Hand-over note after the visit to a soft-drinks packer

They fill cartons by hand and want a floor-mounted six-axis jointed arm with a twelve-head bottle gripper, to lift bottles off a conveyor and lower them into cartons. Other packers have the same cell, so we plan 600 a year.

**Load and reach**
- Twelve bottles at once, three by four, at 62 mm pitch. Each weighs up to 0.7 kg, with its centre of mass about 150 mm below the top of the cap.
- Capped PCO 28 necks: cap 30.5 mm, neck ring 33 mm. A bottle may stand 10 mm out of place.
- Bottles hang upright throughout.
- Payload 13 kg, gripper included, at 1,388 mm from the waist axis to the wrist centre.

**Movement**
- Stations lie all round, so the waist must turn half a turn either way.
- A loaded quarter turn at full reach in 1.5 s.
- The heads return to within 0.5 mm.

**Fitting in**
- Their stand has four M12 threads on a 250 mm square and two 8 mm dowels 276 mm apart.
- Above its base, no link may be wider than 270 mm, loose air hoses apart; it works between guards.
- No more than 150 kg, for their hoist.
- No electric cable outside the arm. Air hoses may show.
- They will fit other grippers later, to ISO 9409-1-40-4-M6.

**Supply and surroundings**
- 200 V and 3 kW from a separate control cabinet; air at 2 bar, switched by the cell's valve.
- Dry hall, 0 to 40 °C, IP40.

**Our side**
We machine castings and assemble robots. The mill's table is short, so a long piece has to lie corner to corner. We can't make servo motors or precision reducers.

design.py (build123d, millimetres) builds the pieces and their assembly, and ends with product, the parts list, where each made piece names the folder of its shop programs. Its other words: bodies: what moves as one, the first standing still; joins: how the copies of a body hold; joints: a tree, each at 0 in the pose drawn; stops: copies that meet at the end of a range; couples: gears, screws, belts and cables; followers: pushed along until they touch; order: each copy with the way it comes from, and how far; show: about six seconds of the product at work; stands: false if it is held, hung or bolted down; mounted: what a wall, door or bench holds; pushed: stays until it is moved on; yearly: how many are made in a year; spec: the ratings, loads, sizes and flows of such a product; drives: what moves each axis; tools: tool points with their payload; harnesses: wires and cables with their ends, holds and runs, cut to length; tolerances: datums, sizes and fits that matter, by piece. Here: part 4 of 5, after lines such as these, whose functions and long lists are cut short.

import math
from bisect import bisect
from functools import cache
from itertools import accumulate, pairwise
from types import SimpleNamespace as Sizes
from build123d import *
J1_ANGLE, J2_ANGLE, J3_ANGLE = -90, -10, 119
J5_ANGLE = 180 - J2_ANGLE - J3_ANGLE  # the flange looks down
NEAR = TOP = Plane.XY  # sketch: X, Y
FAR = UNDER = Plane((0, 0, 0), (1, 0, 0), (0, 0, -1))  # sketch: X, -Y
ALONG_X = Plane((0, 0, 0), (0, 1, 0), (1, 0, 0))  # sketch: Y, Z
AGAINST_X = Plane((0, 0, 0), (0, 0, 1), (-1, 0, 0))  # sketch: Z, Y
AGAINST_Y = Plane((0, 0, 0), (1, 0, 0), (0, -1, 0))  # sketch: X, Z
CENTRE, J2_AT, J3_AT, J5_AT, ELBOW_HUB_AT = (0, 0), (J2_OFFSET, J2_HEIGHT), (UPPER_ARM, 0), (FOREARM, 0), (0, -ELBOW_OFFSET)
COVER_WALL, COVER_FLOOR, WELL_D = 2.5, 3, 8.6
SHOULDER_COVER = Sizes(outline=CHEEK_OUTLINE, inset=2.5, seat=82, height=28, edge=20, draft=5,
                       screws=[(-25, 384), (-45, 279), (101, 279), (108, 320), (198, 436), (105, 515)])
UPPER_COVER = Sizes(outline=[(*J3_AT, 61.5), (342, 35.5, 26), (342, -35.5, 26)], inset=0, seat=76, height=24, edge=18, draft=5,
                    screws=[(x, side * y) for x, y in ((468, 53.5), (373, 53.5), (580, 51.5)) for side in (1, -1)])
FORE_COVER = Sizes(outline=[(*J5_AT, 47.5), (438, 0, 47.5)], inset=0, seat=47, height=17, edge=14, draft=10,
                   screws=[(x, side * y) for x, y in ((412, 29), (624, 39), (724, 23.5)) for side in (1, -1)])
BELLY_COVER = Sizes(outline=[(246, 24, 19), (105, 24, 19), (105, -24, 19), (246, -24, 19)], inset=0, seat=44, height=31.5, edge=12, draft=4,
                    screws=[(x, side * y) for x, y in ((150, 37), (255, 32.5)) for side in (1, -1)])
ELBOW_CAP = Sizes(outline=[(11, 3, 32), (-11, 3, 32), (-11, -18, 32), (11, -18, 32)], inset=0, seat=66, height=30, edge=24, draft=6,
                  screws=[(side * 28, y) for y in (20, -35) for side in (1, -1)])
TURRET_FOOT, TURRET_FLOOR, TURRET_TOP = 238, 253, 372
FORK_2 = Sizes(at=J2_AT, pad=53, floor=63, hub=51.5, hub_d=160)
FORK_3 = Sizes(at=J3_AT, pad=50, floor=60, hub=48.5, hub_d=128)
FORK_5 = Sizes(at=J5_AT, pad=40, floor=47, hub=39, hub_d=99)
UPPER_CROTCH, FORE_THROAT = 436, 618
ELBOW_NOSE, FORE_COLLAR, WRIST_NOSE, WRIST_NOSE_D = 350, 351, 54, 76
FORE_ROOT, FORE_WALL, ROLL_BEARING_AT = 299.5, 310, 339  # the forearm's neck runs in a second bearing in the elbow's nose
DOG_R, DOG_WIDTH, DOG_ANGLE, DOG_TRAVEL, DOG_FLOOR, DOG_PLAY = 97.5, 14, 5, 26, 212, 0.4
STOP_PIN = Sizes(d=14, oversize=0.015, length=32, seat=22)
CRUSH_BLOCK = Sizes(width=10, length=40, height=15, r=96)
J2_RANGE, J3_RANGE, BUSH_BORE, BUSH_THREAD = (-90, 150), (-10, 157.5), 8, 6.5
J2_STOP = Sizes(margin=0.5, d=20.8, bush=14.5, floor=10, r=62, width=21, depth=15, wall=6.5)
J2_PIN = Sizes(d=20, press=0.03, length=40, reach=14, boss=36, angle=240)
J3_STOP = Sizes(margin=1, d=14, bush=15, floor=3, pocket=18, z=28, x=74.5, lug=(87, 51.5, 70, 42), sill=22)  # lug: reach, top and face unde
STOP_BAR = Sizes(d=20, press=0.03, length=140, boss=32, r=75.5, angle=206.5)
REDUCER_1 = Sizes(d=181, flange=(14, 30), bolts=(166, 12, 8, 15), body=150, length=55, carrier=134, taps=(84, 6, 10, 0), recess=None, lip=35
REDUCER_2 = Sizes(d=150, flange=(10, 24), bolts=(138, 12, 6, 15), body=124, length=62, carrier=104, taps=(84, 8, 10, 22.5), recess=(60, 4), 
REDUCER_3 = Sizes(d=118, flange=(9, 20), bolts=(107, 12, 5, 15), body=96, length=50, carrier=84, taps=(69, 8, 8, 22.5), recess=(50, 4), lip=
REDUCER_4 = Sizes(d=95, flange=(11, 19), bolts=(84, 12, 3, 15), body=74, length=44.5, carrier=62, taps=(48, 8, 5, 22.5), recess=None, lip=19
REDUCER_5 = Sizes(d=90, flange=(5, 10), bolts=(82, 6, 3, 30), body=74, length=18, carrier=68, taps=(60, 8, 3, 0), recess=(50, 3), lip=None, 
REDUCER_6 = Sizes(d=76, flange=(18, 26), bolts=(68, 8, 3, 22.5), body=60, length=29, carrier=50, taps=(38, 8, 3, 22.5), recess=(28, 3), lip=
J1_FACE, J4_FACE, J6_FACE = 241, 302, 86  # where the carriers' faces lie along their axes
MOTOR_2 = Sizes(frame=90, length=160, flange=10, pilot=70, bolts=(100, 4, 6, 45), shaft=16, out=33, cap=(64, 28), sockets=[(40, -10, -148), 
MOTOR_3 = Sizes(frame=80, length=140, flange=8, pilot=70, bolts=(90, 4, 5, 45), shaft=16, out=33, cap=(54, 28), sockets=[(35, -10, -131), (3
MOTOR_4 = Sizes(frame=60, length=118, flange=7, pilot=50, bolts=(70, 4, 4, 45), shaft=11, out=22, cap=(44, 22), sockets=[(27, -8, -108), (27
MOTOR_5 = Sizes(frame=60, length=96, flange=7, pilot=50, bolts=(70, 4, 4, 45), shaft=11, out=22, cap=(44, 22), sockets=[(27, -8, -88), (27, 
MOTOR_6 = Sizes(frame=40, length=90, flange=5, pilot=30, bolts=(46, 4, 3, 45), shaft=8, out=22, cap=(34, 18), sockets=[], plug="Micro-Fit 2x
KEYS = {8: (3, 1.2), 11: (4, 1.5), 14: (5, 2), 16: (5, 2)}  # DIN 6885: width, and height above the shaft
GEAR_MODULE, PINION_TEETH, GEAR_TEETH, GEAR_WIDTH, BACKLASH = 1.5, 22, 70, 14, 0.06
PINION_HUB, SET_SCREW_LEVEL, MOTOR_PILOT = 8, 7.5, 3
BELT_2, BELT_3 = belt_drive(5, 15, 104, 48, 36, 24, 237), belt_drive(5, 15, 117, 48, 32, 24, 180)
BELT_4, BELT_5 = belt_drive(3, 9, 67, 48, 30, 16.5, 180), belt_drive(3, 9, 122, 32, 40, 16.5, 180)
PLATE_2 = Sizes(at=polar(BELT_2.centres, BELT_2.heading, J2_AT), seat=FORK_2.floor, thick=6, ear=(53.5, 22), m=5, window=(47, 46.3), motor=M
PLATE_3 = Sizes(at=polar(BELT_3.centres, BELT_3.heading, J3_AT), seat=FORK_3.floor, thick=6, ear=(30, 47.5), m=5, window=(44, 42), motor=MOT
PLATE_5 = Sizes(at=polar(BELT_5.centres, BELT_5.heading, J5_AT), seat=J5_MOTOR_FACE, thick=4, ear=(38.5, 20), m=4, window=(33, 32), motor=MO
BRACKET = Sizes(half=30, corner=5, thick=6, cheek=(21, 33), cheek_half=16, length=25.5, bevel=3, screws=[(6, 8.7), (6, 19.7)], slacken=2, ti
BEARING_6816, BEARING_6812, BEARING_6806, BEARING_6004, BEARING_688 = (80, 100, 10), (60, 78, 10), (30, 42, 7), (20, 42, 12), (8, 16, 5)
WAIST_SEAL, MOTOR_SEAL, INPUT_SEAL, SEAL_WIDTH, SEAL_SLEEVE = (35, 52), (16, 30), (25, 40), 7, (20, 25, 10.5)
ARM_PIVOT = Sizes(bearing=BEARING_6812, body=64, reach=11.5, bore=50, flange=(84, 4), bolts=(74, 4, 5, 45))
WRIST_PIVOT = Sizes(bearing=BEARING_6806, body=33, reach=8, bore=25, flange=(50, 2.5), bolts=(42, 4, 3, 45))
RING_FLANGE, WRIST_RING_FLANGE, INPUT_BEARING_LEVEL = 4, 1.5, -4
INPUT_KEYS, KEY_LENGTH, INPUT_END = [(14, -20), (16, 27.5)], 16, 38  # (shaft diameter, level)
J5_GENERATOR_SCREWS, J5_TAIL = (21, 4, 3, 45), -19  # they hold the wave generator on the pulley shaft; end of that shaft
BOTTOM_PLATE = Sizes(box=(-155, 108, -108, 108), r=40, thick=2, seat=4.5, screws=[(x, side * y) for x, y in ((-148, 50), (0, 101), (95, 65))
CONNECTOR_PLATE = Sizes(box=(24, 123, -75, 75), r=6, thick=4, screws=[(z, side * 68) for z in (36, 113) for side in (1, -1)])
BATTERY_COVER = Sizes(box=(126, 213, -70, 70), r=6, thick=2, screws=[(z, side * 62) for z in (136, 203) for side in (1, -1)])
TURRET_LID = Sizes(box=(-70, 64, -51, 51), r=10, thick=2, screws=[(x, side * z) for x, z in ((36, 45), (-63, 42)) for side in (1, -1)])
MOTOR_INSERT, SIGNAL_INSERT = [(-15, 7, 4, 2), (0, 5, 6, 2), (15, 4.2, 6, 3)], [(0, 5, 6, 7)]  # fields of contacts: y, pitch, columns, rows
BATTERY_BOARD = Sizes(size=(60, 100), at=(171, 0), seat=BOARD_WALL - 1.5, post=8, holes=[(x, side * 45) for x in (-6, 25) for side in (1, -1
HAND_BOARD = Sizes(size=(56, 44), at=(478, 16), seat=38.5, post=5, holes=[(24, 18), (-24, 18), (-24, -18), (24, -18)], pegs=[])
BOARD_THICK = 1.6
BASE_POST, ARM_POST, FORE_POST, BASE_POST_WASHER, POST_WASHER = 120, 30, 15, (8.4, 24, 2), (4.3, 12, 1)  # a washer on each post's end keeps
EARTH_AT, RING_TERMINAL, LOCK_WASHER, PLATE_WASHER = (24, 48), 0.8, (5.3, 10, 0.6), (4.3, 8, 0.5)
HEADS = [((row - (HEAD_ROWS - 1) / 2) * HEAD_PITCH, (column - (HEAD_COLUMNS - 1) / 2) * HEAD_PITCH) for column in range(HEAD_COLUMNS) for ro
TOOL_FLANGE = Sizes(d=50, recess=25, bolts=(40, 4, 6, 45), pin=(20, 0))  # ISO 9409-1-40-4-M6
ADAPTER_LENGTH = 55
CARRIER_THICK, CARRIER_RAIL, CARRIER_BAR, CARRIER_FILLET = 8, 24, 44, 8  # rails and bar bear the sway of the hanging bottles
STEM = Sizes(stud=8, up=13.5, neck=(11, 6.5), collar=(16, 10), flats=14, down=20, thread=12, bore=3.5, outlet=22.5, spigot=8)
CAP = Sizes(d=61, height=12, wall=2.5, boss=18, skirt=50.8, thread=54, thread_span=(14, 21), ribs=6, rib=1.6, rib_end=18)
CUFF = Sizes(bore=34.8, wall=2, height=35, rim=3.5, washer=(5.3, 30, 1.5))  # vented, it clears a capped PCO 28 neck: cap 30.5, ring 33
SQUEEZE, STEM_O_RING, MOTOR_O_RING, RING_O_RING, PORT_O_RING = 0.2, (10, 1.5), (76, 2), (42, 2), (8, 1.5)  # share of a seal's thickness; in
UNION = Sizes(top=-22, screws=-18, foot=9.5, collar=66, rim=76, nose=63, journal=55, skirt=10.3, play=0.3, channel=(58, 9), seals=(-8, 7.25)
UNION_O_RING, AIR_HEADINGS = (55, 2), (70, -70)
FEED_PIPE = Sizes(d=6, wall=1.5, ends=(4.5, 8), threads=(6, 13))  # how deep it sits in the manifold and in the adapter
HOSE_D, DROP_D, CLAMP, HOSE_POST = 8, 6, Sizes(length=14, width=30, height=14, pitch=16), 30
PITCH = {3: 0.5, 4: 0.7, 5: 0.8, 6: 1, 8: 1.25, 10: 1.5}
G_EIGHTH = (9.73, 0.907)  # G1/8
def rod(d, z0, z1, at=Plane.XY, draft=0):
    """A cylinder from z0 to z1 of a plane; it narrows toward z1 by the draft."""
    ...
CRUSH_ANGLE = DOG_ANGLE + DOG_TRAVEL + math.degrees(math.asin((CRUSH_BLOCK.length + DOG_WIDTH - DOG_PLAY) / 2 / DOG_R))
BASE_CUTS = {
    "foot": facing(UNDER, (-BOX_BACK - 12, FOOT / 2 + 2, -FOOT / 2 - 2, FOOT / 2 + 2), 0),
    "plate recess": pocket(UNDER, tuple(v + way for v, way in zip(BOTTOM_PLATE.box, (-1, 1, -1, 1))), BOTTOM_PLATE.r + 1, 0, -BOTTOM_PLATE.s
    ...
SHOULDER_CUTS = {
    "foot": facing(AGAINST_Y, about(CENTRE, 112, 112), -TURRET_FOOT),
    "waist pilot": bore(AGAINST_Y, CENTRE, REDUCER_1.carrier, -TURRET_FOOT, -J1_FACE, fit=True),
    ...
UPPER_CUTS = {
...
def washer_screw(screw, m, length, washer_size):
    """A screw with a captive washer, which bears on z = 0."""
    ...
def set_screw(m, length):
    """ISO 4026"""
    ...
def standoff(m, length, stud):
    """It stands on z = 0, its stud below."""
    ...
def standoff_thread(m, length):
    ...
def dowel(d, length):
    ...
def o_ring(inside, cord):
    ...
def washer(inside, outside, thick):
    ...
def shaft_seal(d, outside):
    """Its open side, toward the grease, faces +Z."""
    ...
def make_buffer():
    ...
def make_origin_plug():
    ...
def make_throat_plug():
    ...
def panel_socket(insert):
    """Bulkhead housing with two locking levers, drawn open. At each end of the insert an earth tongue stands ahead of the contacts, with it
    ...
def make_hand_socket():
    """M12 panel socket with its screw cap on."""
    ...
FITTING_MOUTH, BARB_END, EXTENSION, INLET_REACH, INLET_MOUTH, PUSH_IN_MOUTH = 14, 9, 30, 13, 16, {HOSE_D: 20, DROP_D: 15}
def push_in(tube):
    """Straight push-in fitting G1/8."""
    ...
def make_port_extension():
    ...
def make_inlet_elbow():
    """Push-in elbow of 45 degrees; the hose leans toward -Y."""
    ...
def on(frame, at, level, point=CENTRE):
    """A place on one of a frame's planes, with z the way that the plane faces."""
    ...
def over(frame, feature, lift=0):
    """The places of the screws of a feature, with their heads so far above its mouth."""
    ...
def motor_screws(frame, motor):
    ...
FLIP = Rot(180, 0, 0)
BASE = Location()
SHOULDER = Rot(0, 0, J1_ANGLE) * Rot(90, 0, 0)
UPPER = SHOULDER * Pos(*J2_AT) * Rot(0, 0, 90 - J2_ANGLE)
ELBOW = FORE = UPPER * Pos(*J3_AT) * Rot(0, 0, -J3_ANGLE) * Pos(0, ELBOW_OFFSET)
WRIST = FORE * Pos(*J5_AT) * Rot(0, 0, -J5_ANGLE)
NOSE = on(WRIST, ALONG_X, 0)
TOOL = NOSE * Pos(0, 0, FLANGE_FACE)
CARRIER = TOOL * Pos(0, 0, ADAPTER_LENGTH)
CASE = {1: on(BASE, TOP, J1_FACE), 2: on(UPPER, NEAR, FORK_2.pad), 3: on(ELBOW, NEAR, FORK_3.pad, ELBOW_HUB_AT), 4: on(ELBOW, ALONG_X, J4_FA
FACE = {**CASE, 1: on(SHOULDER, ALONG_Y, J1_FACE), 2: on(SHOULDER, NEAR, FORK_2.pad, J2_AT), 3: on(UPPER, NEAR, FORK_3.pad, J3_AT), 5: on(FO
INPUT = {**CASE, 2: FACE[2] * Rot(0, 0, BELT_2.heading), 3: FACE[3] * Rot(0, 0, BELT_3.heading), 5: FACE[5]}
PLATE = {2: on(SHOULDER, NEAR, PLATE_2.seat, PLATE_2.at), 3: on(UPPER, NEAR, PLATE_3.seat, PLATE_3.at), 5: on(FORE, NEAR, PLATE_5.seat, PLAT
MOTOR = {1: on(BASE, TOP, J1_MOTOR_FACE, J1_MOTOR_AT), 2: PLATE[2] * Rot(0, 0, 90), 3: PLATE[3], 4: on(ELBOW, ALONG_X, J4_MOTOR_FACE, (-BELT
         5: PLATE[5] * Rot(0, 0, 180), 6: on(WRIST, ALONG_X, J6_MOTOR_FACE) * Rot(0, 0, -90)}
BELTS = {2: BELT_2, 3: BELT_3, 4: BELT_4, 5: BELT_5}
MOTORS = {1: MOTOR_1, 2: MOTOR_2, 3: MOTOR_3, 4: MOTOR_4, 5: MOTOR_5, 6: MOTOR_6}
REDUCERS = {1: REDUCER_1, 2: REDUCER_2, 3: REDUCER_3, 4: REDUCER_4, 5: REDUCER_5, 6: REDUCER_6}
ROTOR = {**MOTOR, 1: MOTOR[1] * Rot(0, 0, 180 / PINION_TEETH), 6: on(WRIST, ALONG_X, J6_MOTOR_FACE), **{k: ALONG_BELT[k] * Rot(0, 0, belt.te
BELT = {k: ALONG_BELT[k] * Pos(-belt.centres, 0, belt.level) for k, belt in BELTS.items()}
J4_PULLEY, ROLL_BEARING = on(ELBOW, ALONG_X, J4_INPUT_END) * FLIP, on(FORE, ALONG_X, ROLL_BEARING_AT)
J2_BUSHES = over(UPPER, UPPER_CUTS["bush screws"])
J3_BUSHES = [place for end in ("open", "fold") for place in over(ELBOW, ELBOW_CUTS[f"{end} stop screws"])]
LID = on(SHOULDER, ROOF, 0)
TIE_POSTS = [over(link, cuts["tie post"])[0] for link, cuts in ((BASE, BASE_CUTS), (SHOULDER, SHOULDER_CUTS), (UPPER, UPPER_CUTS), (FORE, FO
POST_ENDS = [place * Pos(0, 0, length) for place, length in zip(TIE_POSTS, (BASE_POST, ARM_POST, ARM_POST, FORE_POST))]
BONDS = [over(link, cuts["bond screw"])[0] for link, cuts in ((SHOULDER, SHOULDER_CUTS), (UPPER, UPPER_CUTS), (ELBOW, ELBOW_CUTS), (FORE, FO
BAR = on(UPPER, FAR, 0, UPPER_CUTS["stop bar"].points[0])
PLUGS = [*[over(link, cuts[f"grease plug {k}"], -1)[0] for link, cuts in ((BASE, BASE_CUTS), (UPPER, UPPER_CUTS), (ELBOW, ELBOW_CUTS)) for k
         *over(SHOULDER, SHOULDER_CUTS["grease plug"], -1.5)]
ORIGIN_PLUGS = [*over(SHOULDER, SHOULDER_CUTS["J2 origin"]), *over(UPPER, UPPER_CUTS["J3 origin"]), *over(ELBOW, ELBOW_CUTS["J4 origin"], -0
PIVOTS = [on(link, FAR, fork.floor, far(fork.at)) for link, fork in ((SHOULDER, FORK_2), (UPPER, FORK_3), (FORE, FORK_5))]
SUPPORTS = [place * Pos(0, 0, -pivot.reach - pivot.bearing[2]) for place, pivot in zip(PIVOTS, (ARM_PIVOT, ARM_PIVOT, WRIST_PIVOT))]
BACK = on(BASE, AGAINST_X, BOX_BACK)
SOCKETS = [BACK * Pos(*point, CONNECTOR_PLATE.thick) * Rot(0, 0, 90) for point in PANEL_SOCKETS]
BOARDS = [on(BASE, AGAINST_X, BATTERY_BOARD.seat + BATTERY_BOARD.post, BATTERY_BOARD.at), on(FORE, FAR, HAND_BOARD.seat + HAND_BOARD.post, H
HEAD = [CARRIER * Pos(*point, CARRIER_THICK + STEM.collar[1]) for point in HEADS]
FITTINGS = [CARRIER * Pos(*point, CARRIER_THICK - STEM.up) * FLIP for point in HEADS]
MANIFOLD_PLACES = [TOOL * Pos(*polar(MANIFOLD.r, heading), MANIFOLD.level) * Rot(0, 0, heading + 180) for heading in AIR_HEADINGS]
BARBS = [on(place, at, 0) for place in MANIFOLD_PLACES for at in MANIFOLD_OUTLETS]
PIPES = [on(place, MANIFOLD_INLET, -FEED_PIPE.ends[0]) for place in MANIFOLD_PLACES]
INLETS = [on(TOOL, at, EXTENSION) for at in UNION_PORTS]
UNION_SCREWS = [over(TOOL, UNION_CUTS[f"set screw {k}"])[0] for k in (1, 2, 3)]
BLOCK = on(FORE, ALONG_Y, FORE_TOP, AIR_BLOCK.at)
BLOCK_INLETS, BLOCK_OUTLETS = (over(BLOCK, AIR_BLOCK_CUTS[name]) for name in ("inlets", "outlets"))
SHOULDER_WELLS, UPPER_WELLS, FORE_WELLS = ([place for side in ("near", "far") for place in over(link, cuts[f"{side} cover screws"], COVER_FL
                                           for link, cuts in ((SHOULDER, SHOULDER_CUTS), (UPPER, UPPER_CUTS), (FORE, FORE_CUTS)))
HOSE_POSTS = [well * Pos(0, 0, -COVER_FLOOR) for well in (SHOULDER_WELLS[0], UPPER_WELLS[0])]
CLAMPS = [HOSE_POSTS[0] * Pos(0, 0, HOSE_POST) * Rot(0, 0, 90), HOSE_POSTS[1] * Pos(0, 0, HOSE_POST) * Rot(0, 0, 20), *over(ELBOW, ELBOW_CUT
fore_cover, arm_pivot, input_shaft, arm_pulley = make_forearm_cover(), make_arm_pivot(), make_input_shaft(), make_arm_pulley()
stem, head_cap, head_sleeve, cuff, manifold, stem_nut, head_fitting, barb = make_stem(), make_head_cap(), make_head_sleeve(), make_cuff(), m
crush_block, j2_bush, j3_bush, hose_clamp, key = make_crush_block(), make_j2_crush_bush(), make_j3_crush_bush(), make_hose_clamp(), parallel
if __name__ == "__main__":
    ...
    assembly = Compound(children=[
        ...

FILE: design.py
        *[place * cap_screw(10, 30) for place in over(FACE[1], carrier_cuts(REDUCER_1)["bolts"], TURRET_FLOOR - J1_FACE)],  # J1 carrier bolt
        Pos(0, 0, BASE_CUTS["seal seat"].floor) * shaft_seal(*WAIST_SEAL),  # Shaft seal-1
        FACE[1] * make_waist_cable_tube(),  # Waist cable tube-1
        *[place * button_screw(4, 8) for place in over(FACE[1], WAIST_TUBE_CUTS["screws"])],  # Cable tube screw with thread lock
        Pos(0, 0, DOG_FLOOR) * Rot(0, 0, 180) * make_stop_dog(),  # Stop dog-1
        over(SHOULDER, SHOULDER_CUTS["stop pin"], -STOP_PIN.seat)[0] * dowel(STOP_PIN.d + STOP_PIN.oversize, STOP_PIN.length),  # Stop pin-1
        *[Rot(0, 0, 180 + side * CRUSH_ANGLE) * Pos(CRUSH_BLOCK.r, 0, DOG_FLOOR + CRUSH_BLOCK.height / 2) * crush_block for side in (1, -1)],  # Crush block
        *[place * j2_bush for place in J2_BUSHES],  # J2 crush bush
        *[place * j3_bush for place in J3_BUSHES],  # J3 crush bush
        *[place * Pos(0, 0, J2_STOP.floor) * cap_screw(4, 16) for place in J2_BUSHES],  # Long bush screw with thread lock
        *[place * Pos(0, 0, J3_STOP.floor) * cap_screw(4, 8) for place in J3_BUSHES],  # Bush screw with thread lock
        over(SHOULDER, SHOULDER_CUTS["J2 stop pin"], -J2_PIN.length)[0] * (dowel(J2_PIN.d, J2_PIN.length) - rod(8.5, J2_PIN.length - 16, J2_PIN.length)),  # J2 stop pin-1

        BAR * Pos(0, 0, -STOP_BAR.length / 2) * dowel(STOP_BAR.d, STOP_BAR.length),  # Stop bar-1
        *[place * make_buffer() for place in over(FORE, FORE_CUTS["buffers"])],  # Wrist buffer
        *[place * set_screw(8, 8) for place in PLUGS],  # Screw plug
        over(SHOULDER, SHOULDER_CUTS["outlet"], -(1 - SQUEEZE) * PORT_O_RING[1] / 2)[0] * o_ring(*PORT_O_RING),  # Outlet O-ring-1
        *[place * make_origin_plug() for place in ORIGIN_PLUGS],  # Origin hole plug

        FACE[2] * make_j2_centring_ring(),  # J2 centring ring-1
        FACE[3] * make_j3_centring_ring(),  # J3 centring ring-1
        FACE[5] * make_j5_centring_ring(),  # J5 centring ring-1
        *[place * cap_screw(10, 30) for place in over(FACE[2], ring_cuts(FORK_2, REDUCER_2)["carrier bolts"])],  # J2 carrier bolt
        *[place * cap_screw(8, 30) for place in over(FACE[3], ring_cuts(FORK_3, REDUCER_3)["carrier bolts"])],  # J3 carrier bolt
        *[place * cap_screw(5, 16) for place in over(FACE[4], carrier_cuts(REDUCER_4)["bolts"], FORE_WALL - J4_FACE)],  # J4 carrier bolt
        *[place * cap_screw(3, 16) for place in over(FACE[5], ring_cuts(FORK_5, REDUCER_5)["carrier bolts"])],  # J5 carrier bolt
        *[place * cap_screw(3, 12) for place in over(NOSE, FLANGE_CUTS["screws"])],  # J6 carrier bolt
        *[place * cap_screw(6, 25) for place in over(UPPER, UPPER_CUTS["case screws"], REDUCER_2.flange[1] - REDUCER_2.flange[0])],  # J2 case screw
        *[place * cap_screw(5, 20) for place in over(ELBOW, ELBOW_CUTS["case screws"], REDUCER_3.flange[1] - REDUCER_3.flange[0])],  # J3 case screw
        *[place * cap_screw(3, 16) for place in over(ELBOW, ELBOW_CUTS["roll screws"], REDUCER_4.flange[1] - REDUCER_4.flange[0])],  # J4 case screw
        *[place * cap_screw(3, 10) for place in over(WRIST, WRIST_CUTS["case screws"], REDUCER_5.flange[1] - REDUCER_5.flange[0])],  # J5 case screw
        *[place * cap_screw(3, 20) for place in over(WRIST, WRIST_CUTS["flange drive screws"], J6_FACE - REDUCER_6.flange[0] - WRIST_NOSE)],  # J6 case screw
        *[place * arm_pivot for place in PIVOTS[:2]],  # Arm pivot
        *[place * cap_screw(5, 12) for pivot in PIVOTS[:2] for place in over(pivot, pivot_cuts(ARM_PIVOT)["screws"])],  # Arm pivot screw with thread lock
        *[place * inner_ring(BEARING_6812) for place in SUPPORTS[:2]],  # Support bearing inner ring
        *[place * outer_ring(BEARING_6812) for place in SUPPORTS[:2]],  # Support bearing outer ring
        PIVOTS[2] * make_wrist_pivot(),  # Wrist pivot-1
        *[place * cap_screw(3, 8) for place in over(PIVOTS[2], pivot_cuts(WRIST_PIVOT)["screws"])],  # Wrist pivot screw
        SUPPORTS[2] * inner_ring(BEARING_6806),  # Wrist bearing inner ring-1
        SUPPORTS[2] * outer_ring(BEARING_6806),  # Wrist bearing outer ring-1
        ROLL_BEARING * inner_ring(BEARING_6816),  # Roll bearing inner ring-1
        ROLL_BEARING * outer_ring(BEARING_6816),  # Roll bearing outer ring-1

        *[INPUT[k] * input_shaft for k in (2, 3)],  # Input shaft
        *[on(INPUT[k], ALONG_X, INPUT_SHAFT_CUTS[f"keyway {d}"].floor, (0, z)) * key for k in (2, 3) for d, z in INPUT_KEYS],  # Key
        *[INPUT[k] * Pos(0, 0, INPUT_BEARING_LEVEL) * inner_ring(BEARING_6004) for k in (2, 3)],  # Input bearing inner ring
        *[INPUT[k] * Pos(0, 0, INPUT_BEARING_LEVEL) * outer_ring(BEARING_6004) for k in (2, 3)],  # Input bearing outer ring
        *[INPUT[k] * Pos(0, 0, SLEEVE_LEVEL) * washer(*SEAL_SLEEVE) for k in (2, 3)],  # Seal sleeve
        *[FACE[k] * Pos(0, 0, SEAL_LEVEL + SEAL_WIDTH) * FLIP * shaft_seal(*INPUT_SEAL) for k in (2, 3)],  # Input shaft seal
        *[FACE[k] * Pos(0, 0, (INPUT_BEARING_LEVEL + O_RING_ROOF) / 2) * o_ring(*RING_O_RING) for k in (2, 3)],  # Carrier O-ring
        *[INPUT[k] * arm_pulley for k in (2, 3)],  # Arm pulley
        *[INPUT[k] * Pos(0, 0, INPUT_END) * washer(6.6, 22, 2) for k in (2, 3)],  # Shaft end washer
        *[INPUT[k] * Pos(0, 0, INPUT_END + 2) * button_screw(6, 12) for k in (2, 3)],  # Shaft end screw with thread lock
        J4_PULLEY * make_wrist_pulley(),  # Wrist pulley-1
        *[place * cap_screw(3, 16) for place in over(J4_PULLEY, WRIST_PULLEY_CUTS["screws"])],  # Wrist pulley screw
        INPUT[5] * make_j5_pulley_shaft(),  # J5 pulley shaft-1
        *[place * cap_screw(3, 12) for place in over(INPUT[5], J5_GENERATOR_CUTS["screws"])],  # J5 generator screw with thread lock
        over(INPUT[6], J6_GENERATOR_CUTS["screws"])[0] * cap_screw(3, 8),  # J6 generator screw with thread lock-1
        INPUT[5] * Pos(0, 0, J5_BEARING_LEVEL) * inner_ring(BEARING_6806),  # Pulley bearing inner ring-1
        INPUT[5] * Pos(0, 0, J5_BEARING_LEVEL) * outer_ring(BEARING_6806),  # Pulley bearing outer ring-1
        INPUT[5] * Pos(0, 0, J5_TAIL) * inner_ring(BEARING_688),  # Tail bearing inner ring-1
        INPUT[5] * Pos(0, 0, J5_TAIL) * outer_ring(BEARING_688),  # Tail bearing outer ring-1
        ROTOR[2] * motor_pulley(BELT_2, MOTOR_2),  # J2 motor pulley-1
        ROTOR[3] * motor_pulley(BELT_3, MOTOR_3),  # J3 motor pulley-1
        ROTOR[4] * motor_pulley(BELT_4, MOTOR_4),  # J4 motor pulley-1
        ROTOR[5] * motor_pulley(BELT_5, MOTOR_5),  # J5 motor pulley-1
        *[on(ROTOR[k], ALONG_X, MOTORS[k].shaft / 2 + KEYS[MOTORS[k].shaft][1] + 5, (0, SET_SCREW_LEVEL)) * set_screw(4, 5) for k in BELTS],  # Pulley set screw with thread lock
        BELT[2] * toothed_belt(BELT_2),  # J2 belt-1
        BELT[3] * toothed_belt(BELT_3),  # J3 belt-1
        BELT[4] * toothed_belt(BELT_4),  # J4 belt-1
        BELT[5] * toothed_belt(BELT_5),  # J5 belt-1
        PLATE[2] * make_j2_motor_plate(),  # J2 motor plate-1
        PLATE[3] * make_j3_motor_plate(),  # J3 motor plate-1
        PLATE[5] * make_j5_motor_plate(),  # J5 motor plate-1
        MOTOR[4] * make_j4_motor_bracket(),  # J4 motor bracket-1
        NOSE * make_j6_motor_adapter(),  # J6 motor adapter-1
        *[place * cap_screw(6, 16) for place in motor_screws(MOTOR[2], MOTOR_2)],  # J2 motor screw
        *[place * cap_screw(5, 16) for place in motor_screws(MOTOR[3], MOTOR_3)],  # J3 motor screw
        *[place * cap_screw(4, 12) for place in motor_screws(MOTOR[4], MOTOR_4)],  # J4 motor screw
        *[place * cap_screw(4, 12) for place in motor_screws(MOTOR[5], MOTOR_5)],  # J5 motor screw
        *[place * cap_screw(3, 10) for place in motor_screws(MOTOR[6], MOTOR_6)],  # J6 motor screw
        *[place * cap_screw(5, 12) for place in over(SHOULDER, SHOULDER_CUTS["plate screws"], PLATE_2.thick)],  # J2 plate screw
        *[place * cap_screw(5, 16) for place in over(UPPER, UPPER_CUTS["plate screws"], PLATE_3.thick)],  # J3 plate screw
        *[place * cap_screw(5, 20) for place in over(MOTOR[4], BRACKET_CUTS["clamp screws"], SLOT_FACE - BRACKET.cheek[1])],  # J4 bracket screw
        *[place * cap_screw(4, 10) for place in over(FORE, FORE_CUTS["plate screws"], PLATE_5.thick)],  # J5 plate screw
        FACE[4] * make_roll_cable_tube(),  # Roll cable tube-1
        on(FORE, ALONG_X, FORE_THROAT) * make_throat_plug(),  # Throat plug-1
        NOSE * make_tool_flange(),  # Tool flange-1

        on(SHOULDER, NEAR, SHOULDER_COVER.seat) * make_shoulder_belt_cover(),  # Shoulder belt cover-1
        on(SHOULDER, FAR, SHOULDER_COVER.seat) * make_shoulder_cable_cover(),  # Shoulder cable cover-1
        on(UPPER, NEAR, UPPER_COVER.seat) * make_upper_arm_belt_cover(),  # Upper arm belt cover-1
        on(UPPER, FAR, UPPER_COVER.seat) * make_upper_arm_cable_cover(),  # Upper arm cable cover-1
        *[on(FORE, side, FORE_COVER.seat) * fore_cover for side in (NEAR, FAR)],  # Forearm cover
        on(ELBOW, AGAINST_Y, BELLY_COVER.seat) * make_belly_cover(),  # Belly cover-1
        on(ELBOW, AGAINST_X, ELBOW_CAP.seat) * make_elbow_cap(),  # Elbow cap-1
        *[place * cap_screw(4, 10) for place in SHOULDER_WELLS[1:]],  # Shoulder cover screw
        *[place * cap_screw(4, 10) for place in UPPER_WELLS[1:]],  # Upper arm cover screw
        *[place * cap_screw(4, 10) for name in ("belly screws", "cap screws") for place in over(ELBOW, ELBOW_CUTS[name], COVER_FLOOR)],  # Elbow cover screw
        *[place * cap_screw(4, 8) for place in FORE_WELLS],  # Forearm cover screw
        on(BASE, UNDER, -BOTTOM_PLATE.seat) * make_bottom_plate(),  # Bottom plate-1
        *[place * button_screw(4, 8) for place in over(BASE, BASE_CUTS["plate screws"], BOTTOM_PLATE.thick)],  # Bottom plate screw
        BACK * make_connector_plate(),  # Connector plate-1
        *[place * washer_screw(button_screw, 4, 10, PLATE_WASHER) for place in over(BASE, BASE_CUTS["connector plate screws"], CONNECTOR_PLATE.thick)],  # Connector plate screw
        BACK * make_battery_cover(),  # Battery cover-1
        *[place * washer_screw(button_screw, 4, 8, PLATE_WASHER) for place in over(BASE, BASE_CUTS["battery cover screws"], BATTERY_COVER.thick)],  # Battery cover screw
        LID * make_shoulder_lid(),  # Shoulder lid-1
        *[place * washer_screw(button_screw, 4, 8, PLATE_WASHER) for place in over(SHOULDER, SHOULDER_CUTS["lid screws"], TURRET_LID.thick)],  # Shoulder lid screw

        SOCKETS[0] * panel_socket(MOTOR_INSERT),  # Motor socket-1
        SOCKETS[1] * panel_socket(SIGNAL_INSERT),  # Signal socket-1
        *[place * cap_screw(4, 8) for place in over(BACK, CONNECTOR_PLATE_CUTS["socket screws"], 4)],  # Socket screw
        *[place * make_hand_socket() for place in over(FORE, FORE_CUTS["hand sockets"])],  # Hand socket
        BOARDS[0] * make_battery_board(),  # Battery board-1
        *[place * standoff(3, BATTERY_BOARD.post, 6) for place in over(BASE, BASE_CUTS["board posts"])],  # Battery board standoff
        *[place * cap_screw(3, 5) for place in over(BASE, BASE_CUTS["board posts"], BATTERY_BOARD.post + BOARD_THICK)],  # Battery board screw
        BOARDS[1] * make_hand_signal_board(),  # Hand signal board-1
        *[place * standoff(3, HAND_BOARD.post, 6) for place in over(FORE, FORE_CUTS["board posts"])],  # Hand board standoff
        *[place * cap_screw(3, 5) for place in over(FORE, FORE_CUTS["board posts"], HAND_BOARD.post + BOARD_THICK)],  # Hand board screw
        over(BASE, BASE_CUTS["earth screw"])[0] * washer(*LOCK_WASHER),  # Earth lock washer-1
        over(BASE, BASE_CUTS["earth screw"], LOCK_WASHER[2] + RING_TERMINAL)[0] * cap_screw(5, 8),  # Earth screw-1
        *[place * Pos(0, 0, RING_TERMINAL) * washer_screw(cap_screw, 4, 8, PLATE_WASHER) for place in BONDS],  # Bond screw
        TIE_POSTS[0] * standoff(8, BASE_POST, 10),  # Base tie post with thread sealant-1
        POST_ENDS[0] * washer_screw(button_screw, 8, 12, BASE_POST_WASHER),  # Base post screw with thread lock-1
        *[place * standoff(4, ARM_POST, 6) for place in TIE_POSTS[1:3]],  # Arm tie post
        TIE_POSTS[3] * standoff(4, FORE_POST, 6),  # Forearm tie post-1
        *[place * washer_screw(button_screw, 4, 8, POST_WASHER) for place in POST_ENDS[1:]],  # Post screw with thread lock

        TOOL * make_gripper_adapter(),  # Gripper adapter-1
        *[TOOL * Pos(*TOOL_FLANGE.pin, z) * dowel(6, 12) for z in (-5, ADAPTER_LENGTH - 7)],  # Gripper dowel
        CARRIER * make_carrier_plate(),  # Carrier plate-1
        *[place * cap_screw(6, 55) for place in over(TOOL, GRIPPER_ADAPTER_CUTS["screws"])],  # Adapter screw
        *[place * cap_screw(6, 20) for place in over(TOOL, GRIPPER_ADAPTER_CUTS["carrier screws"], CARRIER_THICK)],  # Gripper screw
        *[CARRIER * Pos(*point, CARRIER_THICK) * stem for point in HEADS],  # Stem
        *[CARRIER * Pos(*point) * FLIP * stem_nut for point in HEADS],  # Stem nut with thread lock
        *[place * head_fitting for place in FITTINGS],  # Head fitting
        *[place * head_cap for place in HEAD],  # Head cap
        *[place * head_sleeve for place in HEAD],  # Head sleeve
        *[place * cuff for place in HEAD],  # Cuff
        *[place * Pos(0, 0, RELIEF[1] / 2) * o_ring(*STEM_O_RING) for place in HEAD],  # Stem O-ring
        *[place * Pos(0, 0, CUFF_TOP + CUFF.wall) * washer(*CUFF.washer) for place in HEAD],  # Cuff washer
        *[place * Pos(0, 0, CUFF_TOP + CUFF.wall + CUFF.washer[2]) * button_screw(5, 8) for place in HEAD],  # Cuff screw with thread lock
        *[place * make_feed_pipe() for place in PIPES],  # Feed pipe
        *[place * manifold for place in MANIFOLD_PLACES],  # Manifold
        *[place * barb for place in BARBS],  # Hose barb
        TOOL * make_union_ring(),  # Union ring-1
        *[TOOL * Pos(0, 0, level) * o_ring(*UNION_O_RING) for level in UNION.seals],  # Union O-ring
        *[place * set_screw(3, 3) for place in UNION_SCREWS],  # Union set screw with thread lock
        *[on(TOOL, at, 0) * make_port_extension() for at in UNION_PORTS],  # Port extension
        *[place * make_inlet_elbow() for place in INLETS],  # Inlet elbow
        BLOCK * make_air_block(),  # Air block-1
        *[place * button_screw(4, 30) for place in over(BLOCK, AIR_BLOCK_CUTS["screws"])],  # Air block screw
        *[place * push_in(HOSE_D) for place in BLOCK_INLETS],  # Feed fitting
        *[place * push_in(DROP_D) for place in BLOCK_OUTLETS],  # Drop fitting
        *[place * standoff(4, HOSE_POST, 8) for place in HOSE_POSTS],  # Hose post
        *[place * hose_clamp for place in CLAMPS],  # Hose clamp
        *[place * Pos(0, 0, CLAMP.height) * button_screw(4, 20) for place in CLAMPS],  # Hose clamp screw
    ])


# ================================================================ Pieces
def spot(frame, *point):
    return [round(v, 3) for v in (frame * Pos(*point or (0, 0, 0))).position]


def way(frame, *direction):
    return [round(v, 6) for v in ((frame * Pos(*direction or (0, 0, 1))).position - frame.position).normalized()]


def copies(name, last, first=1):
    return [f"{name}-{k}" for k in range(first, last + 1)]


def made(name, material, finish, **more):
    return {name: {"folder": name.lower().replace(" ", "_"), "material": material, "finish": finish, **more}}


def bought(what, material, finish, grams, *threads, **more):
    return {"bought": what, "material": material, "finish": finish, "grams": grams, **({"threads": list(threads)} if threads else {}), **more}


def thread(male, d, z0, z1, pitch=None, frame=BASE):
    return {"male": male, "d": d, "pitch": pitch or PITCH[d], "from": spot(frame, 0, 0, z0), "to": spot(frame, 0, 0, z1)}


def tapped(cuts):
    return [thread(False, f.d, 0, f.floor - f.top, frame=place) for f in cuts.values() for place in over(BASE, f)]


def post(m, length, stud, finish="zinc steel"):
    return bought(f"male-female hexagon standoff M{m} x {length} + {stud}", "steel", finish, round(0.019 * m * m * length, 1), thread(True, m, 0, -stud), thread(False, m, length, length - standoff_thread(m, length)))


def with_washer(standard, m, length, kind, washer_size, grams):
    _, outside, thick = washer_size
    return bought(f"socket screw M{m} x {length}, head to ISO {standard}, with captive {kind} washer {outside} x {thick}", "steel", "blackened steel", grams, thread(True, m, 0, thick - length))


def motor_pulley_entry(belt, motor, grams):
    key_top = motor.shaft / 2 + KEYS[motor.shaft][1]
    return bought(f"timing pulley HTD {belt.pitch}M, {belt.driver} teeth, {belt.width} mm belt, bore {motor.shaft}, keyway", "aluminium", "aluminium", grams,
                  thread(False, 4, key_top + 5, key_top + 0.3, frame=on(BASE, ALONG_X, 0, (0, SET_SCREW_LEVEL))))


# Motor, its grams; reducer, its grams; rated and peak N m at the joint; degrees a second; range; angle as drawn.
AXES = {
    1: ("1500 W, 4.8 N m, absolute encoder, 24 V brake 5 N m, seat for an oil seal", 5400, "cycloidal reducer, hollow, with crossed roller main bearing, 36 to 1, 265 N m, tilting moment 1500 N m", 8300, 265, 600, 234, (-190, 190), J1_ANGLE),
    2: ("1500 W, 4.8 N m, 90 frame, absolute encoder, 24 V brake 5 N m", 4900, "cycloidal reducer with main bearing, 120 to 1, 460 N m, tilting moment 1660 N m", 6000, 460, 1100, 164, J2_RANGE, J2_ANGLE),
    3: ("750 W, 2.4 N m, absolute encoder, 24 V brake 2.5 N m", 3100, "cycloidal reducer with main bearing, 80 to 1, 190 N m, tilting moment 720 N m", 2900, 190, 450, 219, J3_RANGE, J3_ANGLE),
    4: ("400 W, 1.27 N m, absolute encoder, 24 V brake 1.3 N m", 1600, "strain wave reducer, hollow unit 20, 50 to 1, 25 N m, bore 21, crossed roller bearing, tilting moment 187 N m", 1330, 25, 56, 375, (-200, 200), 0),
    5: ("200 W, 0.64 N m, absolute encoder, 24 V brake 0.64 N m", 1200, "strain wave reducer, flat unit 20, 100 to 1, 28 N m, peak 57 N m, crossed roller bearing", 580, 25, 56, 375, (-120, 120), J5_ANGLE),
    6: ("100 W, 0.32 N m, absolute encoder, 24 V brake 0.35 N m, with oil seal", 560, "strain wave reducer, unit 17, 50 to 1, 16 N m, crossed roller bearing", 620, 12, 34, 720, (-360, 360), 0),
}


def drive_pieces(k):
    motor, motor_grams, reducer, grams = AXES[k][:4]
    motor, r = "AC servo motor 200 V " + motor, REDUCERS[k]
    shaft_grams = round(0.0062 * (r.shaft ** 2 - r.bore ** 2) * (r.span[1] - r.span[0]))
    return {f"J{k} motor stator": bought(motor, "steel", "black paint", round(0.78 * motor_grams)),
            f"J{k} motor rotor": bought(motor, "steel", "bright steel", round(0.22 * motor_grams), *tapped(rotor_cuts(MOTORS[k]))),
            f"J{k} reducer case": bought(reducer, "alloy steel", "blackened steel", round(0.49 * (grams - shaft_grams))),
            f"J{k} reducer carrier": bought(reducer, "bearing steel", "blackened steel" if k == 6 else "bright steel", round(0.51 * (grams - shaft_grams)), *tapped(carrier_cuts(REDUCERS[k]))),
            f"J{k} reducer input": bought(reducer, "alloy steel", "bright steel", shaft_grams, *tapped(input_cuts(REDUCERS[k])))}

# Cap screws are of grade 12.9. The flanges of the J1 reducer and the waist cable tube, and the screw plugs, are bedded in liquid gasket, and the air's threads in sealant; neither is a piece
SCREWS = {
    "ISO4762 M10x30": ["J1 carrier bolt", "J2 carrier bolt"], "ISO4762 M8x30": ["J1 case screw", "J3 carrier bolt"], "ISO4762 M8x20": ["J1 motor screw with thread sealant"],
    "ISO4762 M6x55": ["Adapter screw"], "ISO4762 M6x25": ["J2 case screw"], "ISO4762 M6x20": ["Gripper screw"], "ISO4762 M6x16": ["J2 motor screw"],
    "ISO4762 M5x20": ["J3 case screw", "J4 bracket screw"], "ISO4762 M5x16": ["Centre gear screw", "J4 carrier bolt", "J3 motor screw", "J3 plate screw"], "ISO4762 M5x12": ["Arm pivot screw with thread lock", "J2 plate screw"], "ISO4762 M5x8": ["Earth screw"],
    "ISO4762 M4x16": ["Long bush screw with thread lock"], "ISO4762 M4x12": ["J4 motor screw", "J5 motor screw"],
    "ISO4762 M4x10": ["J5 plate screw", "Shoulder cover screw", "Upper arm cover screw", "Elbow cover screw"], "ISO4762 M4x8": ["Forearm cover screw", "Socket screw", "Bush screw with thread lock"],
    "ISO4762 M3x20": ["J6 case screw"], "ISO4762 M3x16": ["J4 case screw", "J5 carrier bolt", "Wrist pulley screw"], "ISO4762 M3x12": ["J6 carrier bolt", "J5 generator screw with thread lock"],
    "ISO4762 M3x10": ["J5 case screw", "J6 motor screw"], "ISO4762 M3x8": ["Wrist pivot screw", "J6 generator screw with thread lock"], "ISO4762 M3x5": ["Battery board screw", "Hand board screw"],
    "ISO7380 M6x12": ["Shaft end screw with thread lock"], "ISO7380 M4x30": ["Air block screw"], "ISO7380 M4x20": ["Hose clamp screw"],
    "ISO7380 M4x8": ["Cable tube screw with thread lock", "Bottom plate screw"],
    "ISO4026 M8x8": ["Screw plug"], "ISO4026 M4x5": ["Pulley set screw with thread lock"], "ISO4026 M4x4": ["Pinion set screw with thread lock"], "ISO4026 M3x3": ["Union set screw with thread lock"],
}
# The foundry heat treats the A356 links to T6 before they are machined; the 42CrMo4 bar comes quenched and tempered to 30 HRC.
WHITE, DARK, SHELL, ALUMINIUM = "#dcdcdf paint", "#303134 paint", "#e6e6e9 plastic", "aluminium 6061-T6"
PIECES = {
    **made("Base", "cast iron", DARK), **made("Shoulder", "ductile iron", WHITE),
    **made("Upper arm", "aluminium A356", WHITE), **made("Elbow block", "aluminium A356", WHITE), **made("Forearm", "aluminium A356", WHITE), **made("Wrist housing", "aluminium A356", WHITE),
    **made("Shoulder belt cover", "ABS", SHELL), **made("Shoulder cable cover", "ABS", SHELL), **made("Upper arm belt cover", "ABS", SHELL), **made("Upper arm cable cover", "ABS", SHELL),
    **made("Forearm cover", "ABS", SHELL), **made("Belly cover", "ABS", SHELL), **made("Elbow cap", "ABS", SHELL),
    **made("Bottom plate", "steel DC01", DARK), **made("Connector plate", "mild steel S235", DARK), **made("Battery cover", "steel DC01", DARK), **made("Shoulder lid", "steel DC01", WHITE),
    **made("J2 motor plate", "mild steel S235", "zinc steel"), **made("J3 motor plate", "mild steel S235", "zinc steel"), **made("J5 motor plate", "mild steel S235", "zinc steel"),
    **made("J4 motor bracket", ALUMINIUM, "aluminium"), **made("J6 motor adapter", ALUMINIUM, "black anodised"),
    **made("J2 centring ring", "steel C45", "blackened steel"), **made("J3 centring ring", "steel C45", "blackened steel"), **made("J5 centring ring", "steel C45", "blackened steel"),
    **made("Arm pivot", "steel C45", "blackened steel"), **made("Wrist pivot", "steel C45", "blackened steel"), **made("Waist cable tube", "steel C45", "blackened steel"),
    **made("Roll cable tube", ALUMINIUM, "aluminium"), **made("Wrist pulley", ALUMINIUM, "aluminium"), **made("Stop dog", "steel C45", "blackened steel"),
    **made("Input shaft", "alloy steel 42CrMo4", "blackened steel"), **made("Centre gear", "alloy steel 42CrMo4", "bright steel"), **made("Pinion", "alloy steel 42CrMo4", "bright steel"),
    **made("Tool flange", "alloy steel 42CrMo4", "blackened steel"), **made("J5 pulley shaft", "free-cutting steel 11SMnPb30", "blackened steel"),
    **made("Crush block", "aluminium 1050-H14", "aluminium"), **made("J2 crush bush", "aluminium 1050-H14", "aluminium"), **made("J3 crush bush", "aluminium 1050-H14", "aluminium"),
    **made("Battery board", "FR4", "green"), **made("Hand signal board", "FR4", "green"),
    **made("Gripper adapter", ALUMINIUM, "black anodised"), **made("Carrier plate", ALUMINIUM, "aluminium"), **made("Manifold", ALUMINIUM, "black anodised"),
    **made("Stem", "stainless steel 303", "stainless steel", threads=[thread(True, STEM.stud, -STEM.up, -RELIEF[1], 1), thread(True, STEM.thread, STEM_END, STEM.collar[1] + RELIEF[1], 1)]),
    **made("Head cap", "acetal (POM)", "#8a1626 plastic", threads=[thread(False, STEM.thread, 0, STEM.down + 1, 1), thread(True, CAP.thread, THREAD_END, THREAD_START, 1)]),
    **made("Head sleeve", "acetal (POM)", "#141416 plastic", threads=[thread(False, CAP.thread, THREAD_START, THREAD_END + 2, 1)]),
    **made("Cuff", "rubber NBR", "black rubber"),
    **made("Union ring", ALUMINIUM, "black anodised"), **made("Air block", ALUMINIUM, "black anodised"),
    **made("Feed pipe", "stainless steel 304", "stainless steel", threads=[thread(True, FEED_PIPE.d, 0, FEED_PIPE.threads[0]), thread(True, FEED_PIPE.d, PIPE_LENGTH, PIPE_LENGTH - FEED_PIPE.threads[1])]),
    **{name: piece for k in AXES for name, piece in drive_pieces(k).items()},
    **{f"J{k} belt": bought(f"timing belt HTD {b.pitch}M, {b.pitch} mm pitch, {b.width} wide, endless, {b.pitch * b.teeth} long, {b.teeth} teeth", "rubber", "black rubber", round(b.pitch ** 2 * b.teeth * b.width / 1300), flexible=True) for k, b in BELTS.items()},
    "J2 motor pulley": motor_pulley_entry(BELT_2, MOTOR_2, 120), "J3 motor pulley": motor_pulley_entry(BELT_3, MOTOR_3, 95), "J4 motor pulley": motor_pulley_entry(BELT_4, MOTOR_4, 21), "J5 motor pulley": motor_pulley_entry(BELT_5, MOTOR_5, 38),
    "Arm pulley": bought("timing pulley HTD 5M, 48 teeth, 15 mm belt, bore 16, keyway", "aluminium", "aluminium", 170),
    **{f"Input bearing {ring} ring": bought("sealed ball bearing 6004 C3, 20 x 42 x 12, 9.4 kN", "bearing steel", "bright steel", grams) for ring, grams in (("inner", 22), ("outer", 47))},
    **{f"Tail bearing {ring} ring": bought("sealed ball bearing 688 C3, 8 x 16 x 5, 1.3 kN", "bearing steel", "bright steel", grams) for ring, grams in (("inner", 1.2), ("outer", 2.6))},
    **{f"Roll bearing {ring} ring": bought("sealed ball bearing 6816, 80 x 100 x 10, 12.7 kN", "bearing steel", "bright steel", grams) for ring, grams in (("inner", 55), ("outer", 95))},
    **{f"Support bearing {ring} ring": bought("sealed ball bearing 6812, 60 x 78 x 10, 11.4 kN", "bearing steel", "bright steel", grams) for ring, grams in (("inner", 36), ("outer", 68))},
    **{f"{name} bearing {ring} ring": bought(f"sealed ball bearing {number}, 30 x 42 x 7, 2.9 kN", "bearing steel", "bright steel", grams)
       for name, number in (("Wrist", "6806"), ("Pulley", "6806 C3")) for ring, grams in (("inner", 8), ("outer", 16))},
    **{name: {"bought": size, "finish": "blackened steel"} for size, names in SCREWS.items() for name in names},
    "Stop pin": bought("hardened dowel pin DIN 6325, 14 m6 x 32", "bearing steel", "bright steel", 39), "Stop bar": bought("hardened dowel pin ISO 8734 A, 20 m6 x 140", "bearing steel", "bright steel", 345),
    "J2 stop pin": bought("hardened dowel pin with extraction thread ISO 8735 A, 20 m6 x 40", "bearing steel", "bright steel", 91),
    "Gripper dowel": {"bought": "ISO2338 6x12"}, "Stem nut with thread lock": {"bought": "ISO4035 M8x1", "finish": "stainless steel"},
    "Cuff screw with thread lock": {"bought": "ISO7380 M5x8", "finish": "stainless steel"}, "Cuff washer": bought("mudguard washer 5.3 x 30 x 1.5, A2", "stainless steel", "stainless steel", 8),
    "Stem O-ring": bought("O-ring 10 x 1.5, NBR 70", "rubber NBR", "black rubber", 0.1), "Motor O-ring": bought("O-ring 76 x 2, NBR 70", "rubber NBR", "black rubber", 1),
    "Carrier O-ring": bought("O-ring 42 x 2, NBR 70", "rubber NBR", "black rubber", 0.5), "Outlet O-ring": bought("O-ring 8 x 1.5, NBR 70", "rubber NBR", "black rubber", 0.1),
    "Union O-ring": bought("O-ring 55 x 2, NBR 80, greased", "rubber NBR", "black rubber", 0.7),
    "Key": bought("parallel key DIN 6885 A 5 x 5 x 16", "steel C45", "bright steel", 3),
    "Shaft end washer": bought("large washer ISO 7094 M6, 6.6 x 22 x 2", "steel", "zinc steel", 5),
    "Earth lock washer": bought("serrated lock washer DIN 6798 A 5.3 x 10 x 0.6", "steel", "zinc steel", 0.3),
    "Connector plate screw": with_washer(7380, 4, 10, "serrated", PLATE_WASHER, 1.5), "Bond screw": with_washer(4762, 4, 8, "serrated", PLATE_WASHER, 1.9),
    **{name: with_washer(7380, 4, 8, "serrated", PLATE_WASHER, 1.3) for name in ("Battery cover screw", "Shoulder lid screw")},
    "Post screw with thread lock": with_washer(7380, 4, 8, "large", POST_WASHER, 2), "Base post screw with thread lock": with_washer(7380, 8, 12, "large", BASE_POST_WASHER, 13),
    **{name: bought(f"rotary shaft seal {d} x {outside} x {SEAL_WIDTH}, type A, nbr", "rubber NBR", "black rubber", grams)
       for name, (d, outside), grams in (("Shaft seal", WAIST_SEAL, 12), ("Motor shaft seal", MOTOR_SEAL, 5), ("Input shaft seal", INPUT_SEAL, 8))},
    "Seal sleeve": bought("hardened and ground inner ring LR 20 x 25 x 10.5", "bearing steel", "bright steel", 14),
    "Wrist buffer": bought("rubber buffer 15 x 5 with stud M4 x 8", "rubber", "black rubber", 3, thread(True, 4, 0, -8)),
    "Origin hole plug": bought("push-in hole plug 6", "LDPE", SHELL, 0.2),
    "Throat plug": bought("snap-in hole plug 60", "LDPE", SHELL, 8),
    "Motor socket": bought("heavy-duty bulkhead socket, size 10 B, two levers, leading earth, crimp modules of 8 x 16 A 400 V, 12 x 10 A 250 V and 18 x 10 A 160 V, key A", "zinc", "grey paint", 210),
    "Signal socket": bought("heavy-duty bulkhead socket, size 10 B, two levers, leading earth, 42 gilt crimp contacts, 250 V 10 A, key B", "zinc", "grey paint", 180),
    "Hand socket": bought("circular connector M12 A, 12 pins, panel, front mount, 30 V, 1.5 A, with cap", "brass", "black plastic", 18, thread(True, 16, 0, -10, 1.5)),
    "Battery board standoff": post(3, BATTERY_BOARD.post, 6), "Hand board standoff": post(3, HAND_BOARD.post, 6),
    "Base tie post with thread sealant": post(8, BASE_POST, 10), "Arm tie post": post(4, ARM_POST, 6), "Forearm tie post": post(4, FORE_POST, 6),
    "Hose post": post(4, HOSE_POST, 8, "blackened steel"),
    "Hose clamp": bought("twin hose clamp 2 x 8 mm", "PP", "black plastic", 4),
    "Head fitting": bought("push-in pneumatic fitting M5, 4 mm tube, straight, round body, 10 bar", "brass", "nickel", 4, thread(True, 5, 0, -4)),
    "Hose barb": bought("barb fitting M5 for 4 x 2.5 tube, 10 bar", "brass", "nickel", 1.6, thread(True, 5, 0, -4)),
    "Inlet elbow": bought("push-in pneumatic swivel elbow 45 degrees, M6, 6 mm tube, 10 bar", "PBT", "black plastic", 5, thread(True, 6, 0, -4.5)),
    "Port extension": bought("pneumatic hexagon extension nipple M6 x 30, male-female, 10 bar", "brass", "nickel", 12, thread(True, 6, 0, -4.5), thread(False, 6, EXTENSION, EXTENSION - 6)),
    **{name: bought(f"push-in pneumatic fitting G1/8, {tube} mm tube, straight, round body, 10 bar", "PBT", "black plastic", grams, thread(True, G_EIGHTH[0], 0, -6, G_EIGHTH[1]))
       for name, tube, grams in (("Feed fitting", HOSE_D, 9), ("Drop fitting", DROP_D, 7))},
}


# ================================================================ Bodies and joints
def case_screws(k):
    return copies(f"J{k} case screw", REDUCERS[k].bolts[1])


def carrier_bolts(k):
    return copies(f"J{k} carrier bolt", REDUCERS[k].taps[1])


def case(k):
    return [f"J{k} reducer case-1", *case_screws(k)]


def carrier(k):
    return [f"J{k} reducer carrier-1", *carrier_bolts(k)]


def stator(k):
    return [f"J{k} motor stator-1", *copies(f"J{k} motor screw", 4)]


def cheek_drive(k):
    return [*carrier(k), *stator(k), f"J{k} centring ring-1", f"J{k} motor plate-1", *copies(f"J{k} plate screw", 4), f"J{k} belt-1"]


def arm_fork(n):
    return [f"Arm pivot-{n}", *copies("Arm pivot screw with thread lock", 4 * n, 4 * n - 3), f"Support bearing inner ring-{n}", f"Input bearing outer ring-{n}", f"Input shaft seal-{n}", f"Carrier O-ring-{n}",
            f"Origin hole plug-{n}", f"Arm tie post-{n}", f"Post screw with thread lock-{n}", f"Bond screw-{n}", f"Hose post-{n}", *clamp(n)]


def j3_bushes(end):
    """The pair of crush bushes at the lower (0) or upper (1) end of the range, and their screws."""
    return [copies(name, 2 * end + 2, 2 * end + 1) for name in ("J3 crush bush", "Bush screw with thread lock")]


def pairs(*names):
    return [copy for name in names for copy in copies(name, 2)]


def clamp(n):
    return [f"Hose clamp-{n}", f"Hose clamp screw-{n}"]


MOTOR_WHEEL = {1: "Pinion-1", **{k: f"J{k} motor pulley-1" for k in BELTS}}
WHEEL_SCREW = {1: "Pinion set screw with thread lock-1", **{k: f"Pulley set screw with thread lock-{k - 1}" for k in BELTS}}
INPUT_WHEEL = {1: "Centre gear-1", 2: "Arm pulley-1", 3: "Arm pulley-2", 4: "Wrist pulley-1", 5: "J5 pulley shaft-1"}
HEAD_COUNT = len(HEADS)
BODIES = {
    "base": ["Base-1"],
    "shoulder": ["Shoulder-1", *carrier(1), "Waist cable tube-1", *copies("Cable tube screw with thread lock", 3), "Stop pin-1", *cheek_drive(2), *arm_fork(1), "Shoulder belt cover-1", "Shoulder cable cover-1",
                 *copies("Shoulder cover screw", 11), "Shoulder lid-1", *copies("Shoulder lid screw", 4), "J2 stop pin-1", "Outlet O-ring-1", "Screw plug-9"],
    "upper arm": ["Upper arm-1", *case(2), "Support bearing outer ring-1", *cheek_drive(3), *arm_fork(2), "Upper arm belt cover-1", "Upper arm cable cover-1", *copies("Upper arm cover screw", 11),
                  *copies("Screw plug", 4, 3), *copies("Screw plug", 8, 7), "Stop bar-1", *pairs("J2 crush bush", "Long bush screw with thread lock")],
    "elbow": ["Elbow block-1", *case(3), "Support bearing outer ring-2", *case(4), *stator(4), "J4 motor bracket-1", *copies("J4 bracket screw", 2), "J4 belt-1", "Belly cover-1", "Elbow cap-1",
              *copies("Elbow cover screw", 8), *clamp(3), "Roll bearing outer ring-1", *copies("Screw plug", 6, 5), "Origin hole plug-3", *copies("J3 crush bush", 4), *copies("Bush screw with thread lock", 4), "Bond screw-3"],
    "forearm": ["Forearm-1", *carrier(4), "Roll cable tube-1", "Throat plug-1", *cheek_drive(5), "Wrist pivot-1", *copies("Wrist pivot screw", 4), "Wrist bearing inner ring-1", *copies("Forearm cover", 2),
                *copies("Forearm cover screw", 12), "Hand signal board-1", *copies("Hand board standoff", 4), *copies("Hand board screw", 4), *copies("Hand socket", 2), "Forearm tie post-1",
                "Roll bearing inner ring-1", "Pulley bearing outer ring-1", *copies("Wrist buffer", 2), "Origin hole plug-4", "Air block-1", *pairs("Air block screw", "Feed fitting", "Drop fitting"), "Post screw with thread lock-3", "Bond screw-4"],
    "wrist": ["Wrist housing-1", *case(5), "Wrist bearing outer ring-1", "Tail bearing outer ring-1", *case(6), *stator(6), "J6 motor adapter-1", "Bond screw-5",
              "Union ring-1", *copies("Union set screw with thread lock", 3), *pairs("Union O-ring", "Port extension", "Inlet elbow")],
    "flange": ["Tool flange-1", *carrier(6), "Gripper adapter-1", "Carrier plate-1", *copies("Adapter screw", 4), *copies("Gripper screw", 4),
               *pairs("Gripper dowel", "Manifold", "Feed pipe"),
               *[copy for name in ("Stem", "Stem nut with thread lock", "Head fitting", "Head cap", "Head sleeve", "Cuff", "Hose barb", "Stem O-ring", "Cuff washer", "Cuff screw with thread lock") for copy in copies(name, HEAD_COUNT)]],
    "stop dog": ["Stop dog-1"],
    "J1 input": ["J1 reducer input-1", "Centre gear-1", *copies("Centre gear screw", 6)],
    **{f"J{n + 1} input": [f"J{n + 1} reducer input-1", *[f"{name}-{n}" for name in ("Input shaft", "Input bearing inner ring", "Seal sleeve", "Arm pulley", "Shaft end washer", "Shaft end screw with thread lock")], *copies("Key", 2 * n, 2 * n - 1)] for n in (1, 2)},
    "J4 input": ["J4 reducer input-1", "Wrist pulley-1", *copies("Wrist pulley screw", 6)],
    "J5 input": ["J5 reducer input-1", "J5 pulley shaft-1", *copies("J5 generator screw with thread lock", 4), "Pulley bearing inner ring-1", "Tail bearing inner ring-1"],
    **{f"J{k} rotor": [f"J{k} motor rotor-1", MOTOR_WHEEL[k], WHEEL_SCREW[k]] for k in MOTOR_WHEEL},
    "J6 rotor": ["J6 motor rotor-1", "J6 reducer input-1", "J6 generator screw with thread lock-1"],
}
LINKS = ["base", "shoulder", "upper arm", "elbow", "forearm", "wrist", "flange"]
AXIS = {k: way(CASE[k], 0, 0, -1 if k in PLATE else 1) for k in AXES}  # the pitch axes count forward and down as positive


def hinge(name, k, moves, frame, **more):
    return {"name": name, "type": "hinge", "on": LINKS[k - 1], "moves": moves, "at": spot(frame), "axis": AXIS[k], **more}


# The ranges are the arm's own, kept by the controller. J1, J2, J3 and J5 have stops behind them; J4 and J6, which turn more than once round, have none.
# With its rows across the arm, the gripper clears the forearm over the whole of J5.
# At any other angle of J6 it clears to 103 degrees either way; like any wide tool, it is entered in the controller's interference check.
JOINT_AT = {1: CASE[1], 2: UPPER, 3: UPPER * Pos(*J3_AT), 4: CASE[4], 5: WRIST, 6: CASE[6]}
JOINTS = [*[hinge(f"J{k}", k, LINKS[k], JOINT_AT[k], range=[end - AXES[k][8] for end in AXES[k][7]]) for k in AXES],
          *[hinge(f"J{k} input", k, f"J{k} input", INPUT[k]) for k in INPUT_WHEEL],
          *[hinge(f"J{k} rotor", k, f"J{k} rotor", MOTOR[k]) for k in AXES],
          hinge("stop dog", 1, "stop dog", Pos(0, 0, DOG_FLOOR), range=[-DOG_TRAVEL, DOG_TRAVEL])]
# Axis, end of its range, degrees beyond it, and what meets there.
OVERRUNS = [*[(2, end, side * J2_STOP.margin, f"J2 crush bush-{2 - end}", "J2 stop pin-1") for end, side in enumerate((-1, 1))],
            *[(3, end, side * J3_STOP.margin, f"J3 crush bush-{2 * end + 1}", "Stop bar-1") for end, side in enumerate((-1, 1))],
            (5, 0, -0.6, "Wrist buffer-1", "J6 reducer case-1"), (5, 1, 0.6, "Wrist buffer-2", "J6 reducer case-1")]
STOPS = [*[{"joint": "stop dog", "at": side * DOG_TRAVEL, "between": ["Stop dog-1", f"Crush block-{n}"]} for n, side in ((1, 1), (2, -1))],
         *[{"joint": f"J{k}", "at": JOINTS[k - 1]["range"][end] + beyond, "between": pair} for k, end, beyond, *pair in OVERRUNS]]
COUPLES = [*[{"follows": f"J{k} input" if k < 6 else "J6 rotor", "drive": f"J{k}", "ratio": REDUCERS[k].ratio * (1 if k in PLATE else -1), "unit": True,
              "between": [f"J{k} reducer input-1", f"J{k} reducer {'case' if k in PLATE else 'carrier'}-1"]} for k in AXES],
           {"follows": "J1 rotor", "drive": "J1 input", "ratio": -GEAR_TEETH / PINION_TEETH, "between": ["Pinion-1", "Centre gear-1"]},
           *[{"follows": f"J{k} rotor", "drive": f"J{k} input", "between": [MOTOR_WHEEL[k], INPUT_WHEEL[k]], "belt": f"J{k} belt-1"} for k in BELTS]]
